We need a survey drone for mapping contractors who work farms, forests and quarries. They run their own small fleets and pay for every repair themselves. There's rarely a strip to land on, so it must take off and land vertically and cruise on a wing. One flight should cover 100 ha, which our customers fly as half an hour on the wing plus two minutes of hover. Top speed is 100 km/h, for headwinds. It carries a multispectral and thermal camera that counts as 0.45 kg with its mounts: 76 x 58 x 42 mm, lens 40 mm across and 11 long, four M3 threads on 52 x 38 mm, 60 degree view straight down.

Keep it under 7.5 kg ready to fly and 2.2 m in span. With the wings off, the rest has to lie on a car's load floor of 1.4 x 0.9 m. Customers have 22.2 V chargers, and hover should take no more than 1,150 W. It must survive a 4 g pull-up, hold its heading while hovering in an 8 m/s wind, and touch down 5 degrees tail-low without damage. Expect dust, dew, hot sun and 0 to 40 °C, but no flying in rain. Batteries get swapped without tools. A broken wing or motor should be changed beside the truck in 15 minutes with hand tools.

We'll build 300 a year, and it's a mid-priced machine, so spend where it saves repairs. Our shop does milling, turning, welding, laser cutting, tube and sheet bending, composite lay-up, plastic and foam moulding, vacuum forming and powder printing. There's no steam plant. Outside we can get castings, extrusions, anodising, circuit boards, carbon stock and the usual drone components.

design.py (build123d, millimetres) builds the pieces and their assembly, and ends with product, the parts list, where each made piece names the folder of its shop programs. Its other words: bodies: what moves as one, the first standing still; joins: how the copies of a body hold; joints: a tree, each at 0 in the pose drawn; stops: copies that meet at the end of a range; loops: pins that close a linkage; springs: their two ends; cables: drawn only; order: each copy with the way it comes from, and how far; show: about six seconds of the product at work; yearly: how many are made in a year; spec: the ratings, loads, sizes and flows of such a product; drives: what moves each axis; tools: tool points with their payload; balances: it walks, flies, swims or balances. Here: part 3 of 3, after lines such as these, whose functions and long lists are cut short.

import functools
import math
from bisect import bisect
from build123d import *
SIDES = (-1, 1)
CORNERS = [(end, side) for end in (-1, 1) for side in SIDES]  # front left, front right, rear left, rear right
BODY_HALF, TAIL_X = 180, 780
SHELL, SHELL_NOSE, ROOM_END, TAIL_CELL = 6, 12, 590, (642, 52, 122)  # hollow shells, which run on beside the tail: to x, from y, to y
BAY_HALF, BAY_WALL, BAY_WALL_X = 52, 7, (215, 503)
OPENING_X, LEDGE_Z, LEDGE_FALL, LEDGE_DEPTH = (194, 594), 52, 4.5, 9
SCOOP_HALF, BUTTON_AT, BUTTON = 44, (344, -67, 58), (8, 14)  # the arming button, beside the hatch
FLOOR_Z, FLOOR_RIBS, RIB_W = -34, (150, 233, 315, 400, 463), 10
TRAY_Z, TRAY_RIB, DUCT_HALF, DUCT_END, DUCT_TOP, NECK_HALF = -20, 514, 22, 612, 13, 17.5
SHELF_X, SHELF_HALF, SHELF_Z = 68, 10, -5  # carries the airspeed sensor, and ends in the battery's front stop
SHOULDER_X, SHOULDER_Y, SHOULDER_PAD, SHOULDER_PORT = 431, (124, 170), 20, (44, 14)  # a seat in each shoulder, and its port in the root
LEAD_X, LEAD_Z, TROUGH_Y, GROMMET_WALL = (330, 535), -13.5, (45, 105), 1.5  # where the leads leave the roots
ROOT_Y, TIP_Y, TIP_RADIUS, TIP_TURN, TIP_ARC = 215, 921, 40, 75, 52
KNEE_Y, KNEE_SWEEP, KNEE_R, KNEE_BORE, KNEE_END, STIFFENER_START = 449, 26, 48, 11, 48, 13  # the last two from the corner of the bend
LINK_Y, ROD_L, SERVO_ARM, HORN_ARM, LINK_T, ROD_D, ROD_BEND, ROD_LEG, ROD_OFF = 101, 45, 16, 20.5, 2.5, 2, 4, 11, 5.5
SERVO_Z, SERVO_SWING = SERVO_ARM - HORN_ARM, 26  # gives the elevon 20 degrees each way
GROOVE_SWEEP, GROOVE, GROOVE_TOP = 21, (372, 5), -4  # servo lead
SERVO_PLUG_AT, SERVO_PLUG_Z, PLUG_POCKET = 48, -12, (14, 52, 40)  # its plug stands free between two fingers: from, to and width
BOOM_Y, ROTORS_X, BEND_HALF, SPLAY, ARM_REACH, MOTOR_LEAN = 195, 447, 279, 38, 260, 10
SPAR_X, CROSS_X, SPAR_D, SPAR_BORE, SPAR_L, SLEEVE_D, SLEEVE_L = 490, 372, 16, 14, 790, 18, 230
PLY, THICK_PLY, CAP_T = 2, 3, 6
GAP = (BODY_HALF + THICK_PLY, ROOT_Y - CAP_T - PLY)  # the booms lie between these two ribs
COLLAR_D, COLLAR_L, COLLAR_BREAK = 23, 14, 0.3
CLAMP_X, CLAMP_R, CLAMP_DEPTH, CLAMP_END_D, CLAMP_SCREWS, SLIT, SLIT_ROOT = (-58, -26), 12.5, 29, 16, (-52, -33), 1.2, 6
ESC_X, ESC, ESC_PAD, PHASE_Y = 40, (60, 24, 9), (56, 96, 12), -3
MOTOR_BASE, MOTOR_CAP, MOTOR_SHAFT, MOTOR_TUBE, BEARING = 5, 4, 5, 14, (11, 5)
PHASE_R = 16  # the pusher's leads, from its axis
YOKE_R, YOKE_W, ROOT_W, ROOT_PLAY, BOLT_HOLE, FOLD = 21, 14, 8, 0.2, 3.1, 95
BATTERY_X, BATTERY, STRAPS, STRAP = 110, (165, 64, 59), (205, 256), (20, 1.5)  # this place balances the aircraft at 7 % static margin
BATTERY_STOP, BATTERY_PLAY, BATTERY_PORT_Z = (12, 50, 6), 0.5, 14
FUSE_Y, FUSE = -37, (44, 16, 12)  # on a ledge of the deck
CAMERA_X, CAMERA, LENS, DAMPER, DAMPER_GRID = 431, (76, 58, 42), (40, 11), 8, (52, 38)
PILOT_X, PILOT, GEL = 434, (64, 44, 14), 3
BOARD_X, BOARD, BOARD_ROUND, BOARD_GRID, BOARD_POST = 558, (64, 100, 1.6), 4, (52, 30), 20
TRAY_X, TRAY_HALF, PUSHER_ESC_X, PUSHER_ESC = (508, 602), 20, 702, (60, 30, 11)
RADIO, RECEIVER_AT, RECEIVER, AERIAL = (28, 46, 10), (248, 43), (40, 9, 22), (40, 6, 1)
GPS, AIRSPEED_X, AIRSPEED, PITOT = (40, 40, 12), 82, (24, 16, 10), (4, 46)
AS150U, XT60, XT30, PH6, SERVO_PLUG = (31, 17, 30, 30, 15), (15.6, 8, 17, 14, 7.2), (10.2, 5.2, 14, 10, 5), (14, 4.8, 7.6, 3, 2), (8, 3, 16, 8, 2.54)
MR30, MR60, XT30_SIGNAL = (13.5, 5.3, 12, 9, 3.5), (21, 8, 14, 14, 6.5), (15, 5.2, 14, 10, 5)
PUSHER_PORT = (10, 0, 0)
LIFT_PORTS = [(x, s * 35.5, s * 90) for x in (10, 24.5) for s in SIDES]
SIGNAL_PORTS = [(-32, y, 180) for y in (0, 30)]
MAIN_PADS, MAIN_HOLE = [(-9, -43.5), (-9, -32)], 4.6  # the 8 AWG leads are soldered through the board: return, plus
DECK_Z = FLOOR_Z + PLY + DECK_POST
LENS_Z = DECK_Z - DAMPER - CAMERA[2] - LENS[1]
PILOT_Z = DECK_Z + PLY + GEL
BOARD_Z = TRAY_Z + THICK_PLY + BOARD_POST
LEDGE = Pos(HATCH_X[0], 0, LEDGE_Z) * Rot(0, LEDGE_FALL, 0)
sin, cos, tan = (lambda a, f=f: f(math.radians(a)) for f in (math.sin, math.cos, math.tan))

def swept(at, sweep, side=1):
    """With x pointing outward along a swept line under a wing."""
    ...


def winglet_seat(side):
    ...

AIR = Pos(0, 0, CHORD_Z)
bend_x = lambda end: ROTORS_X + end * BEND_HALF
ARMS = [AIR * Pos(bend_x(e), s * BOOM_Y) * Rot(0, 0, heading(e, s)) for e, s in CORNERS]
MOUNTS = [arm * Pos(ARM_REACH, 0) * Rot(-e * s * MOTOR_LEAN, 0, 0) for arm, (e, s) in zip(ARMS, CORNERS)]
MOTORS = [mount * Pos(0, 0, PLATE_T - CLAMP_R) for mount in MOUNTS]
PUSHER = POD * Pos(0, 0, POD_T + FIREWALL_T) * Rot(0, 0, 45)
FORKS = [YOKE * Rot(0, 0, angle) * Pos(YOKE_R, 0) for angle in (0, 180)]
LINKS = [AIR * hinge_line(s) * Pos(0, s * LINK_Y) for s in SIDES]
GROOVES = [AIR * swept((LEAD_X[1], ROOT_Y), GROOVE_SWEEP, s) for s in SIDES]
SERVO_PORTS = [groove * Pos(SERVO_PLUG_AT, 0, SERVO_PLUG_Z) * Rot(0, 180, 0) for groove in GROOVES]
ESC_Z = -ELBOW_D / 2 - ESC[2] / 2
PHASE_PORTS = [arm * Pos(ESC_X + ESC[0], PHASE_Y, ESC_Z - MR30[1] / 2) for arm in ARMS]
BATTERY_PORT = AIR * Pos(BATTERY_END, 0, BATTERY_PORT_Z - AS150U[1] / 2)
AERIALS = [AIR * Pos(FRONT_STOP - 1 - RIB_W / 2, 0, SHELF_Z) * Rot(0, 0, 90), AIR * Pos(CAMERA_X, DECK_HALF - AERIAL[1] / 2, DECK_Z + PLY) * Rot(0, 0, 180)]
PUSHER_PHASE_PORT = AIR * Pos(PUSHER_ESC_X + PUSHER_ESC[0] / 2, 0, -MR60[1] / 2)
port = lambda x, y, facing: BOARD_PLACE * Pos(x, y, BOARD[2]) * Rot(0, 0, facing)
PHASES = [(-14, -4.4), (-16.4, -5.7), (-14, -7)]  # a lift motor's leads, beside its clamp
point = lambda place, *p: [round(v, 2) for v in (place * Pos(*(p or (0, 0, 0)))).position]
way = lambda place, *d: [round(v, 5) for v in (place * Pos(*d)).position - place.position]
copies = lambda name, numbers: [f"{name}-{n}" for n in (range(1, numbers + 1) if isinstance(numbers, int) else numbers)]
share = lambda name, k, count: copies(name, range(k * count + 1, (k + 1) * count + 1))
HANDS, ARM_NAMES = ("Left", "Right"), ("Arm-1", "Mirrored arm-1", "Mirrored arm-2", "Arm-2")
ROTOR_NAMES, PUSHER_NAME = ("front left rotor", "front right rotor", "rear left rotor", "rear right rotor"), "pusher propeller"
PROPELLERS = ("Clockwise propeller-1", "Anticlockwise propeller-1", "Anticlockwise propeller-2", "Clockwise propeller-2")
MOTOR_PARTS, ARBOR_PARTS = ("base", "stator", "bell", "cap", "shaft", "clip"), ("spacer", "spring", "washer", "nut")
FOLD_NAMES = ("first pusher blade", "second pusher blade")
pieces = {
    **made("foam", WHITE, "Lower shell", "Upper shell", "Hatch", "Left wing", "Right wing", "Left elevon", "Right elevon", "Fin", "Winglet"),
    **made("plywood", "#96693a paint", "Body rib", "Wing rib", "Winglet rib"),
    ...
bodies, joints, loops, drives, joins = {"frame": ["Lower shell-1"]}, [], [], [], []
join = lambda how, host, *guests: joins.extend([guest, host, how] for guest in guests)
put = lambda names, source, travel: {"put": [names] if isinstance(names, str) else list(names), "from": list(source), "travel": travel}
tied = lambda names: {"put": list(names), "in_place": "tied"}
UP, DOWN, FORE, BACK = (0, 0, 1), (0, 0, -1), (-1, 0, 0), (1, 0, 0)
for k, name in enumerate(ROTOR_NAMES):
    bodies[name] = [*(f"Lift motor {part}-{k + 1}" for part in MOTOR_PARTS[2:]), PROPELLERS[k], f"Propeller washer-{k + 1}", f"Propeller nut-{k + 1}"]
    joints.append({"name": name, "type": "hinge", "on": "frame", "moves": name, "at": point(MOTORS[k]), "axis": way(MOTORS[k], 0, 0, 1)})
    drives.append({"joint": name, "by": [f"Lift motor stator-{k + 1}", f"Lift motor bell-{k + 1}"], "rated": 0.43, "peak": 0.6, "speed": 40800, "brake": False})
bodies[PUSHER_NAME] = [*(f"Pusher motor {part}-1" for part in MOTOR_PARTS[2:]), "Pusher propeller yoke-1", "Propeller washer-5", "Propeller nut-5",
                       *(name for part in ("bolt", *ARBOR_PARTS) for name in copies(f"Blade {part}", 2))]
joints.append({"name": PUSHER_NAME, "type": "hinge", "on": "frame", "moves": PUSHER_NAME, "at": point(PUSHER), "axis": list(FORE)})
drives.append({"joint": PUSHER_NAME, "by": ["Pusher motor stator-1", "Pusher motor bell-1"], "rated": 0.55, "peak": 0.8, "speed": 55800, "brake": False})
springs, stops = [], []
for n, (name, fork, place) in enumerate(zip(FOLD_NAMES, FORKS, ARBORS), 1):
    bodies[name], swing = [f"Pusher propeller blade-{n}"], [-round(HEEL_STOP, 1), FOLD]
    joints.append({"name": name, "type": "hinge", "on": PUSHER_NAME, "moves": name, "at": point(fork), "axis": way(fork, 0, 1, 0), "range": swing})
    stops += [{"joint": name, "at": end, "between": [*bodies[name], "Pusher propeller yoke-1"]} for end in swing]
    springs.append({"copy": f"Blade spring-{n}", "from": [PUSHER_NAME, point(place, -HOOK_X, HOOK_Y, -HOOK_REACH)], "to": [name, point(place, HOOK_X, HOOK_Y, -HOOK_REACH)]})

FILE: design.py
# Elevons: servo arm, pushrod and horn make a four-bar linkage; the flight controller limits the servo's swing.
for k, (hand, link) in enumerate(zip(HANDS, LINKS)):
    elevon, servo, pushrod_body = (f"{hand.lower()} {what}" for what in ("elevon", "elevon servo", "pushrod"))
    axis = way(link, 0, 1, 0)
    bodies[elevon] = [f"{hand} elevon-1", f"Horn-{k + 1}", *share("Elevon hinge leaf", k, 3)]
    bodies[servo] = [f"Servo arm-{k + 1}"]
    bodies[pushrod_body] = [f"Pushrod-{k + 1}", *share("Retainer", k, 2)]
    joints += [{"name": servo, "type": "hinge", "on": "frame", "moves": servo, "at": point(link, -ROD_L, 0, SERVO_Z), "axis": axis, "range": [-SERVO_SWING, SERVO_SWING]},
               {"name": pushrod_body, "type": "hinge", "on": servo, "moves": pushrod_body, "at": point(link, -ROD_L, 0, -HORN_ARM), "axis": axis},
               {"name": elevon, "type": "hinge", "on": "frame", "moves": elevon, "at": point(link), "axis": axis}]
    loops.append({"between": [pushrod_body, elevon], "at": point(link, 0, 0, -HORN_ARM), "axis": axis})
    drives.append({"joint": servo, "by": [f"Servo case-{k + 1}", f"Servo arm-{k + 1}"], "rated": 0.4, "peak": 0.6, "speed": 400, "brake": False})

# Four pairs of magnets hold the hatch down, left and right with opposite poles up to spare the compass; two fingertips under its rear edge peel it off.
bodies["hatch"] = ["Hatch-1", *share("Magnet", 1, 4)]
joints.append({"name": "hatch", "type": "slide", "on": "frame", "moves": "hatch", "at": point(AIR * LEDGE), "axis": [0, 0, 1], "range": [0, 60], "loose": True,
               "holds_by": ["Magnet-1", "Magnet-5"]})

# All screws go in with thread locker, except the blades' bolts.
join("glue", "Lower shell-1", "Upper shell-1", "Spar-1", "Cross tube-1", "Pusher cup-1", "Pitot tube-1", "Bay floor-1", "Rear tray-1", "Telemetry radio-1",
     "Satellite receiver-1", "Airspeed sensor-1", "Receiver aerial-1", *copies("Foot", 4), *copies("Body rib", 2))
join("glue", "Upper shell-1", "Arming button-1", "Spar-1", "Cross tube-1", "Pusher cup-1", *copies("Body rib", 2), *share("Magnet", 0, 4))
join("glue", "Hatch-1", *share("Magnet", 1, 4))
join("glue", "Bay floor-1", "Battery stop-1", "Control receiver-1")
join("press", "Pusher cup-1", *copies("Cup insert", 4))  # melted in
join("glue", "Pusher plate-1", "Pusher controller-1", *copies("Plate spacer", 4))
join("tie", "Pusher controller-1", "Pusher tie-1")
join("press", "Pusher controller-1", "Pusher phase plug-1")
join("glue", "Avionics deck-1", "Main fuse-1", "Receiver aerial-2", *copies("Gel pad", 4))
join("glue", "Flight controller-1", *copies("Gel pad", 4))
for strapped in ("Battery-1", "Bay floor-1"):
    join("tie", strapped, *copies("Battery strap", 2))
join("press", "Battery-1", "Battery plug-1")
PLUGS = [("Pusher", 1), *(("Lift", n + 1) for n in range(4)), ("Signal", 1), ("Signal", 2)]
for name, n in PLUGS:
    join("solder", "Power board-1", f"{name} socket-{n}")
    join("press", f"{name} socket-{n}", f"{name} plug-{n}")
for k, hand in enumerate(HANDS):
    n = k + 1
    join("glue", f"{hand} wing-1", f"{hand} panel-1", *(f"{name}-{n}" for name in ("Root cap", "Spar sleeve", "Spar knee", "Stiffener", "Fixing plate", "Winglet rib", "Servo case", "Servo socket")),
         *share("Winglet dowel", k, 2), *share("Wing hinge leaf", k, 3))
    join("glue", f"Spar knee-{n}", f"Spar sleeve-{n}", f"Stiffener-{n}")
    join("glue", f"Root cap-{n}", f"Wing rib-{n}", f"Fin fairing-{n}")
    join("glue", f"Body rib-{n}", *share("Grommet", k, 2))
    join("glue", f"Winglet-{n}", f"Winglet rib-{n}", *share("Winglet dowel", k, 2))
    join("glue", f"{hand} elevon-1", f"Horn-{n}", *share("Elevon hinge leaf", k, 3))
    join("press", f"Pushrod-{n}", *share("Retainer", k, 2))
    join("press", f"Servo socket-{n}", f"Servo plug-{n}")
    join("glue", f"Boom joiner-{n}", f"Front boom-{n}", f"Rear boom-{n}", *share("Joiner pin", k, 2))
    join("glue", f"Boom post-{n}", f"Front boom-{n}")
    join("glue", f"Fin shoe-{n}", f"Fin-{n}", f"Rear boom-{n}")
    join("tie", f"Fin shoe-{n}", *share("Shoe tie", k, 2))
    join("tie", f"Front boom-{n}", f"Lead tie-{n}")
for k, arm_name in enumerate(ARM_NAMES):
    n = k + 1
    join("glue", f"Elbow-{n}", f"{('Front', 'Rear')[k // 2]} boom-{k % 2 + 1}", arm_name, *share("Elbow pin", k, 3))
    join("glue", arm_name, f"Arm collar-{n}", f"Controller pad-{n}")
    join("glue", f"Controller pad-{n}", f"Lift controller-{n}")
    join("press", f"Lift controller-{n}", f"Lift phase plug-{n}", f"Controller plug-{n}")
    join("clamp", arm_name, f"Motor mount-{n}")
    join("tie", f"Elbow-{n}", f"Boom tie-{n}", f"Controller tie-{n}")
    join("tie", f"Motor mount-{n}", f"Clamp tie-{n}")


def arm_steps(c):
    n, along, top = c + 1, way(ARMS[c], 1, 0, 0), way(MOTORS[c], 0, 0, 1)
    under = [-v for v in top]
    return [put(f"Elbow-{n}", UP, 30), put(ARM_NAMES[c], along, 45), put(share("Elbow pin", c, 3)[1:], UP, 30), put(f"Arm collar-{n}", along, 55),
            put(f"Motor mount-{n}", along, 40), put(f"Locating screw-{n}", under, 10), put(share("Clamp screw", c, 2), top, 15),
            put([*(f"Lift motor {part}-{n}" for part in MOTOR_PARTS), *share("Lift motor bearing", c, 2)], top, 30), put(share("Lift motor screw", c, 4), under, 15),
            put(f"Controller pad-{n}", DOWN, 15), put(f"Lift controller-{n}", DOWN, 15), put(f"Lift phase plug-{n}", along, 8), tied([f"Controller tie-{n}", f"Clamp tie-{n}"])]


def boom_steps(k):
    """A boom is bonded up on its own airframe, so post and joiner cure where cross tube and spar hold them. One screw and two plugs then free it whole."""
    n, out = k + 1, (0, SIDES[k], 0)
    steps = [put(f"Boom post-{n}", out, 40), put(f"Boom screw-{n}", DOWN, 35), put(f"Boom joiner-{n}", out, SPAR_L / 2),
             put(f"Front boom-{n}", FORE, 130), put(f"Rear boom-{n}", BACK, 40), put(share("Joiner pin", k, 2), UP, 25)]
    for c in (k, k + 2):
        steps += [{"group": f"arm {c + 1}", "steps": arm_steps(c)}, put(f"@arm {c + 1}", (CORNERS[c][0], 0, 0), 45), put(share("Elbow pin", c, 3)[0], UP, 30),
                  put(f"Controller plug-{c + 1}", way(ARMS[c], -1, 0, 0), 8), tied([f"Boom tie-{c + 1}"])]
    return [*steps, put(f"Fin shoe-{n}", UP, 20), tied([*share("Shoe tie", k, 2), f"Lead tie-{n}"]), put(f"Fin-{n}", UP, 40)]


def wing_steps(k):
    n, hand, side = k + 1, HANDS[k], SIDES[k]
    inward, tip, span = (0, -side, 0), way(winglet_seat(side), 0, 0, 1), way(LINKS[k], 0, side, 0)
    beam = [put(f"Spar knee-{n}", UP, 20), put(f"Stiffener-{n}", way(swept((0, 0), KNEE_SWEEP, side), 1, 0, 0), 40)]
    return [put(f"{hand} wing-1", UP, 50), {"group": f"{hand} beam", "steps": beam}, put(f"@{hand} beam", UP, 40), put(f"Spar sleeve-{n}", inward, SLEEVE_L),
            put(f"Servo socket-{n}", DOWN, 20), put(f"Fixing plate-{n}", DOWN, 30),
            put(f"Root cap-{n}", inward, 40), put(f"Wing rib-{n}", inward, 40), put(f"Fin fairing-{n}", inward, 15), put(f"{hand} panel-1", UP, 30),
            put([f"Servo case-{n}", f"Servo arm-{n}"], DOWN, 30),
            *(put([a, b], DOWN, 20) for a, b in zip(share("Wing hinge leaf", k, 3), share("Elevon hinge leaf", k, 3))),
            put(f"{hand} elevon-1", UP, 30), put(f"Horn-{n}", DOWN, 20), put(f"Pushrod-{n}", span, 15), put(share("Retainer", k, 2), [-v for v in span], 10),
            put(share("Winglet dowel", k, 2), tip, 20), put(f"Winglet rib-{n}", tip, 35), put(f"Winglet-{n}", tip, 35)]


# The lift leads, which have a plug at each end, and the leads to the shoulders are laid in the open lower shell, with the power board.
order = [
    put("Lower shell-1", UP, 50), put(copies("Foot", 4), DOWN, 20),
    {"group": "floor", "steps": [put("Bay floor-1", UP, 20), put("Battery stop-1", UP, 15), put(copies("Deck standoff", 4), UP, 20), put(copies("Floor screw", 4), DOWN, 15)]},
    put("@floor", UP, 60),
    {"group": "tray", "steps": [put("Rear tray-1", UP, 20), put(copies("Board standoff", 4), UP, 20), put(copies("Tray screw", 4), DOWN, 15)]},
    put("@tray", UP, 50),
    {"group": "power board", "steps": [put("Power board-1", UP, 20), put([f"{name} socket-{n}" for name, n in PLUGS], UP, 15)]},
    put("@power board", UP, 70), put(copies("Board screw", 4), UP, 20), *(put(f"Lift plug-{k + 1}", (0, s, 0), 6) for k, (_, s) in enumerate(CORNERS)),
    put(["Telemetry radio-1", "Control receiver-1", "Receiver aerial-1", "Satellite receiver-1", "Airspeed sensor-1", "Pitot tube-1", "Spar-1", "Cross tube-1"], UP, 60),
    {"group": "cup", "steps": [put("Pusher cup-1", UP, 20), put(copies("Cup insert", 4), BACK, 10)]},
    put("@cup", UP, 50),
    put("Upper shell-1", UP, 90), put("Arming button-1", UP, 25), put(share("Magnet", 0, 4), way(LEDGE, 0, 0, 1), 30),
    {"group": "pusher unit", "steps": [put("Pusher firewall-1", UP, 20), put([*(f"Pusher motor {part}-1" for part in MOTOR_PARTS), *copies("Pusher motor bearing", 2)], BACK, 30),
                                       put(copies("Pusher motor screw", 4), FORE, 15), put("Pusher plate-1", FORE, 15), put(copies("Plate spacer", 4), FORE, 10),
                                       put("Pusher controller-1", DOWN, 20), tied(["Pusher tie-1"]), put("Pusher phase plug-1", BACK, 8)]},
    put("@pusher unit", BACK, 125), put(copies("Pusher plate screw", 4), BACK, 15),
    put("Pusher plug-1", BACK, 7), put(copies("Signal plug", 2), FORE, 6),
    {"group": "deck", "steps": [put("Camera-1", UP, 20), put(copies("Camera damper", 4), UP, 15), put("Avionics deck-1", UP, 20), put(copies("Damper washer", 4), UP, 10),
                                put(copies("Damper screw", 4), UP, 15), put([*copies("Gel pad", 4), "Main fuse-1", "Receiver aerial-2"], UP, 15), put("Flight controller-1", UP, 20)]},
    put("@deck", UP, 120), put(copies("Deck screw", 4), UP, 20),
]
for k, side in enumerate(SIDES):
    out = (0, side, 0)
    order += [put(f"Body rib-{k + 1}", out, SPAR_L / 2), put(share("Grommet", k, 2), out, 10), *boom_steps(k),
              {"group": f"{HANDS[k]} wing", "steps": wing_steps(k)}, put(f"@{HANDS[k]} wing", out, SPAR_L / 2),
              put(share("Wing washer", k, 2), DOWN, 15), put(share("Wing screw", k, 2), DOWN, 20), put(f"Servo plug-{k + 1}", way(GROOVES[k], -1, 0, 0), 8)]
# The pack comes out over its stop, aft and up, while its plug and leads lie aside on the cross tube.
order += [{"put": ["Battery-1"], "path": [[0, 0, BATTERY_STOP[2] + 1], [OPENING_X[0] - BATTERY_X + 3, 0, 0], [0, 0, 120]]},
          tied(copies("Battery strap", 2)), put("Battery plug-1", BACK, 14)]
for n, (propeller, place) in enumerate(zip((*PROPELLERS, "Pusher propeller yoke-1"), (*MOTORS, PUSHER)), 1):
    order += [put(name, way(place, 0, 0, 1), 30) for name in (propeller, f"Propeller washer-{n}", f"Propeller nut-{n}")]
for n, fork in enumerate(FORKS, 1):
    order += [put(f"Pusher propeller blade-{n}", way(fork, 1, 0, 0), 15), put(f"Blade bolt-{n}", way(fork, 0, -1, 0), 32),
              *(put(f"Blade {part}-{n}", way(fork, 0, 1, 0), 28) for part in ARBOR_PARTS)]
order += [{"group": "hatch", "steps": [put("Hatch-1", UP, 20), put(share("Magnet", 1, 4), way(LEDGE, 0, 0, -1), 15)]}, put("@hatch", UP, 60)]


def lead(d, colour, *corners):
    """A cable through these corners, each rounded to a little over three diameters."""
    corners = [Vector(*p) for p in corners]
    through = [(corners[0], (corners[1] - corners[0]).normalized())]
    for a, b, c in zip(corners, corners[1:], corners[2:]):
        before, after = (b - a).normalized(), (c - b).normalized()
        back = max(3.3 * d * tan(before.get_angle(after) / 2), min((b - a).length, (c - b).length, 4 * d) / 4)
        through += [(b - before * back, before), (b + after * back, after)]
    through.append((corners[-1], (corners[-1] - corners[-2]).normalized()))
    return {"d": d, "finish": f"{colour} rubber", "through": [["frame", [round(v, 2) for v in p], [round(v, 4) for v in t]] for p, t in through]}


def pin(place, connector, offset, beyond=0):
    """Where a wire leaves the back of a plug, or a little beyond."""
    return point(place, connector[3] + beyond, offset, connector[1] / 2)


at = lambda x, y, z: point(AIR, x, y, z)
PILOT_REAR, PILOT_FRONT = PILOT_X + PILOT[0] / 2, PILOT_X - PILOT[0] / 2
TOP_ROW, LOW_ROW = PILOT_Z + 10, PILOT_Z + 4
cables = []

# Supply rails
#   5 V 2 A avionics: a fused regulator on the board feeds the flight controller, with the voltage and current signals (first six-core lead).
#   5 V 3 A servos: a second fused regulator feeds the controller's servo rail (second six-core lead).
# Pusher (12 A in cruise, limited to 40 A): XT60 plug, two 12 AWG wires and a signal lead to its 60 A controller, MR60 plug and three 12 AWG phases.
# No motor has a brake or a sensor.
# Each servo, with its potentiometer: a three-core lead from the servo rail, laid into the root from below, which plugs into the servo's own lead with a bow of slack.
# Camera, satellite receiver, airspeed sensor, control receiver and radio: a lead each from the flight controller, on the avionics rail.
# The control receiver's two aerials lie square to each other, ahead of the pack and behind it.
# The arming button has three cores from the flight controller: 3.3 V, its switch and its lamp.
# Stop: the arming button and the transmitter's switch block all five motor signals; the battery plug, free in the open bay, cuts everything.
FUSE_Z, BOARD_TOP = DECK_Z + PLY + FUSE[2] / 2, BOARD_Z + BOARD[2]
from_pack = lambda s: [pin(BATTERY_PORT, AS150U, s * AS150U[4] / 2, beyond) for beyond in (0, 9)]
to_board = lambda x, y: [at(520, y, BOARD_TOP + 19), at(BOARD_X + x, y, BOARD_TOP + 19), at(BOARD_X + x, y, BOARD_TOP)]
cables += [lead(5.5, "black", *from_pack(-1), *(at(x, MAIN_PADS[0][1], 16) for x in (CROSS_X - 8, SPAR_X)), *to_board(*MAIN_PADS[0])),
           lead(5.5, "red", *from_pack(1), *(at(x, FUSE_Y, FUSE_Z) for x in (CROSS_X, CAMERA_X - FUSE[0] / 2))),
           lead(5.5, "red", *(at(x, FUSE_Y, FUSE_Z) for x in (CAMERA_X + FUSE[0] / 2, SPAR_X)), *to_board(*MAIN_PADS[1]))]
ESC_FRONT = PUSHER_ESC_X - PUSHER_ESC[0] / 2
WINDING_X = PUSHER.position.X + MOTOR_BASE + 2
for colour, s in (("red", 1), ("black", -1)):
    start = pin(port(*PUSHER_PORT), XT60, s * XT60[4] / 2)
    cables.append(lead(4, colour, start, (start[0] + 8, *start[1:]), at(DUCT_END + 20, start[1], 0), at(ESC_FRONT, start[1], 0)))
for colour, core in (("red", -1), ("yellow", 0), ("black", 1)):
    cables.append(lead(4, colour, *(pin(PUSHER_PHASE_PORT, MR60, core * MR60[4], beyond) for beyond in (0, 6)), at(TAIL_X - 4, core * 4.1, -PHASE_R), at(WINDING_X, core * 4.1, -PHASE_R)))
cables.append(lead(1.6, "white", at(PILOT_REAR, -9, LOW_ROW), at(SPAR_X, -9, LOW_ROW), at(520, -10, 20), at(570, -10, 20), at(ROOM_END, -10, 8), at(DUCT_END + 20, -10, 0), at(ESC_FRONT, -10, 0)))
for place, y in zip(SIGNAL_PORTS, (0, 8)):
    end = pin(port(*place), PH6, 0)
    cables.append(lead(3, "grey", at(PILOT_REAR, y, LOW_ROW), at(PILOT_REAR + 12, y, LOW_ROW), (end[0] - 12, *end[1:]), end))

for k, (e, s) in enumerate(CORNERS):
    slot, socket, plug_back = LEAD_X[e > 0], port(*LIFT_PORTS[k]), ESC_X - XT30_SIGNAL[3]
    for colour, d, lane in zip((*("red", "black")[::e * s], "white"), (3.2, 3.2, 1.6), (-3.6, 0, 2.8)):
        # lane: its place beside the others under the boom, counted outward. The front leads run inside the bay, under spar and cross tube.
        x, y, in_bay = slot - e * (lane - 1), BOOM_Y + lane, s * (44 + lane)
        outside = [at(x, s * y, LEAD_Z), at(bend_x(e) - e * lane * tan(SPLAY / 2), s * y, LEAD_Z),
                   *(point(ARMS[k], plug_back - back, e * s * lane, z) for back, z in ((17, LEAD_Z), (5, ESC_Z), (0, ESC_Z)))]
        if colour == "white":
            y0, x0 = s * (14 + 2 * e), 509 + 1.5 * e
            inside = [at(PILOT_REAR, y0, TOP_ROW), at(x0, y0, TOP_ROW), at(x0, y0, -9)]
            inside += [at(x0, s * 84, -9), at(x, s * 112, LEAD_Z)] if e > 0 else [at(x0, in_bay, -9), at(498, in_bay, LEAD_Z), at(x, in_bay, LEAD_Z)]
        else:
            start = pin(socket, XT30, e * s * math.copysign(XT30[4] / 2, lane + 1))
            inside = [start, (start[0], s * ((75 if e > 0 else 64) - e * lane), start[2])]
            inside += [at(x, s * (118 - lane), LEAD_Z)] if e > 0 else [at(540, s * (64 + lane), LEAD_Z), at(514, in_bay, LEAD_Z), at(x, in_bay, LEAD_Z)]
        cables.append(lead(d, colour, *inside, *outside))
    for colour, (y, z), core in zip(("red", "yellow", "black"), PHASES, (0, -1, 1)):
        cables.append(lead(2.5, colour, point(MOUNTS[k], -9.5, y, z), point(MOUNTS[k], CLAMP_X[0] - COLLAR_L, y, z),
                           *(pin(PHASE_PORTS[k], MR30, core * MR30[4], beyond) for beyond in (6, 0))))

for k, s in enumerate(SIDES):
    for colour, core in (("brown", -1), ("red", 0), ("orange", 1)):
        x, y, socket = LEAD_X[1] - 4.5 - core, s * (18 + core), SERVO_PORTS[k]
        cables.append(lead(1, colour, at(PILOT_REAR, y, LOW_ROW), at(514, y, LOW_ROW), at(514, y, core - 6), at(514 - core, s * 90, core - 6), at(x, s * 118, LEAD_Z),
                           at(x, s * (ROOT_Y + 1), LEAD_Z), *(pin(socket, SERVO_PLUG, s * (core + bow), beyond) for beyond, bow in ((26, 0), (15, 11), (4, 0), (0, 0)))))
        cables.append(lead(1, colour, *(point(socket, -SERVO_PLUG[2] - beyond, s * core, SERVO_PLUG[1] / 2) for beyond in (0, 6)),
                           *(point(GROOVES[k], along, s * core, GROOVE_TOP - 1.5) for along in (SERVO_PLUG_AT + 32, GROOVE[0] - 4))))

# The leads toward the nose keep to the bay's side, clear of the pack's way out.
OVER_TUBE, RECEIVER_TOP = (CROSS_X + 5, 10.5), FLOOR_Z + PLY + RECEIVER[2]
for s, length in zip(SIDES, (RADIO[1], GPS[1])):
    x, z = OVER_TUBE
    cables.append(lead(1.6, "grey", at(PILOT_FRONT, s * 12, LOW_ROW), at(x, s * 12, LOW_ROW), at(x, s * 12, z), at(x, s * 90, z),
                       at(SHOULDER_X, s * 108, 0), at(SHOULDER_X, s * (SHOULDER_Y[1] - length), 0)))
cables.append(lead(1.6, "grey", at(PILOT_FRONT, 0, LOW_ROW), at(OVER_TUBE[0], 0, LOW_ROW), at(OVER_TUBE[0], 0, OVER_TUBE[1]), at(CAMERA_X - CAMERA[0] / 2, 0, OVER_TUBE[1])))
to_side = lambda row, lane, off=0: [at(PILOT_FRONT, 17 + off, row), at(395 + off, 17 + off, row), at(395 + off, lane + off, row), at(338, lane + off, 20)]
for colour, core in (("black", -1), ("red", 0), ("white", 1)):
    cables.append(lead(1, colour, *to_side(TOP_ROW, RECEIVER_AT[1], core), *(at(RECEIVER_AT[0], RECEIVER_AT[1] + core, z) for z in (20, RECEIVER_TOP))))
cables.append(lead(1.6, "grey", *to_side(LOW_ROW, 37), at(AIRSPEED_X, 37, 20), at(AIRSPEED_X, 0, 20), at(AIRSPEED_X, 0, SHELF_Z + AIRSPEED[2])))
for place, e, bends in zip(AERIALS, SIDES, ([(190, 41, -4)], [(340, 40, 14), (CROSS_X, 40, 26)])):
    cables.append(lead(1.1, "black", *(at(RECEIVER_AT[0] + e * (RECEIVER[0] / 2 + beyond), RECEIVER_AT[1] - 2, RECEIVER_TOP - 3) for beyond in (0, 8)), *(at(*p) for p in bends),
                       *(point(place, AERIAL[0] / 2 + beyond, 0, 0.6) for beyond in (18, 0))))
for colour, core in (("red", -1), ("white", 0), ("black", 1)):
    x, y, behind_wall = BUTTON_AT[0] + core, BUTTON_AT[1] - 2, BAY_WALL_X[1] + 1.5
    cables.append(lead(1, colour, at(x, y, BUTTON_AT[2] - BUTTON[1]), at(x, y, 14 + core), at(behind_wall, y, 14 + core), at(behind_wall, -56, core),
                       at(behind_wall, -4 - core, core), at(behind_wall, -4 - core, TOP_ROW), at(PILOT_REAR, -4 - core, TOP_ROW)))
# A silicone hose from the pitot; the sensor takes its static pressure from the vented bay.
cables.append(lead(4, "white", at(PITOT[1] + 4, 0, 0), at(AIRSPEED_X - AIRSPEED[0] / 2, 0, 0)))

spin = lambda degrees: {name: -e * s * degrees for name, (e, s) in zip(ROTOR_NAMES, CORNERS)}
elevons = lambda on_left, on_right: {"left elevon servo": on_left * SERVO_SWING, "right elevon servo": on_right * SERVO_SWING}
blades = lambda angle: dict.fromkeys(FOLD_NAMES, angle)

product = {
    "name": "VTOL flying-wing survey aircraft",
    "yearly": 300,
    "balances": True,
    "pieces": pieces,
    "bodies": bodies,
    "joins": joins,
    "joints": joints,
    "stops": stops,
    "springs": springs,
    "loops": loops,
    "drives": drives,
    "tools": [{"on": "Camera-1", "at": at(CAMERA_X, 0, LENS_Z), "payload_kg": 0.45}],
    "cables": cables,
    "order": order,
    "show": [{"move": blades(FOLD), "seconds": 0.4},
             {"move": spin(1440), "seconds": 1.5, "steady": True},
             {"move": {**spin(2880), PUSHER_NAME: 1080, **blades(0), **elevons(-1, -1)}, "seconds": 1.5, "steady": True},
             {"move": {PUSHER_NAME: 2160, **elevons(1, -1)}, "seconds": 1, "steady": True},
             {"move": {PUSHER_NAME: 3240, **elevons(-1, 1)}, "seconds": 1, "steady": True},
             {"move": {**spin(4320), PUSHER_NAME: 3600, **blades(FOLD), **elevons(0, 0)}, "seconds": 1.5, "steady": True}],
    "spec": {"grams": 6800, "size": [None, 1980, None], "volts": 22.2, "watts": 1150,
             # Full thrust on an arm; a wing's share of a 4 g pull-up, at the spar's end and on the foam; the outer wing's share of that, on its beam
             "loads": [{"on": "Motor mount-1", "newtons": 25, "way": [0, 0, 1], "at": point(MOTORS[0])},
                       {"on": "Spar sleeve-2", "newtons": 91, "way": [0, 0, 1], "at": at(SPAR_X, GAP[1] + SLEEVE_L - 20, 0)},
                       {"on": "Right wing-1", "newtons": 91, "way": [0, 0, 1], "at": at(527, 548, 0)},
                       {"on": "Stiffener-2", "newtons": 56, "way": [0, 0, 1], "at": point(AIR * swept((SPAR_X, KNEE_Y), KNEE_SWEEP), 270, 0, 0)}]},
}
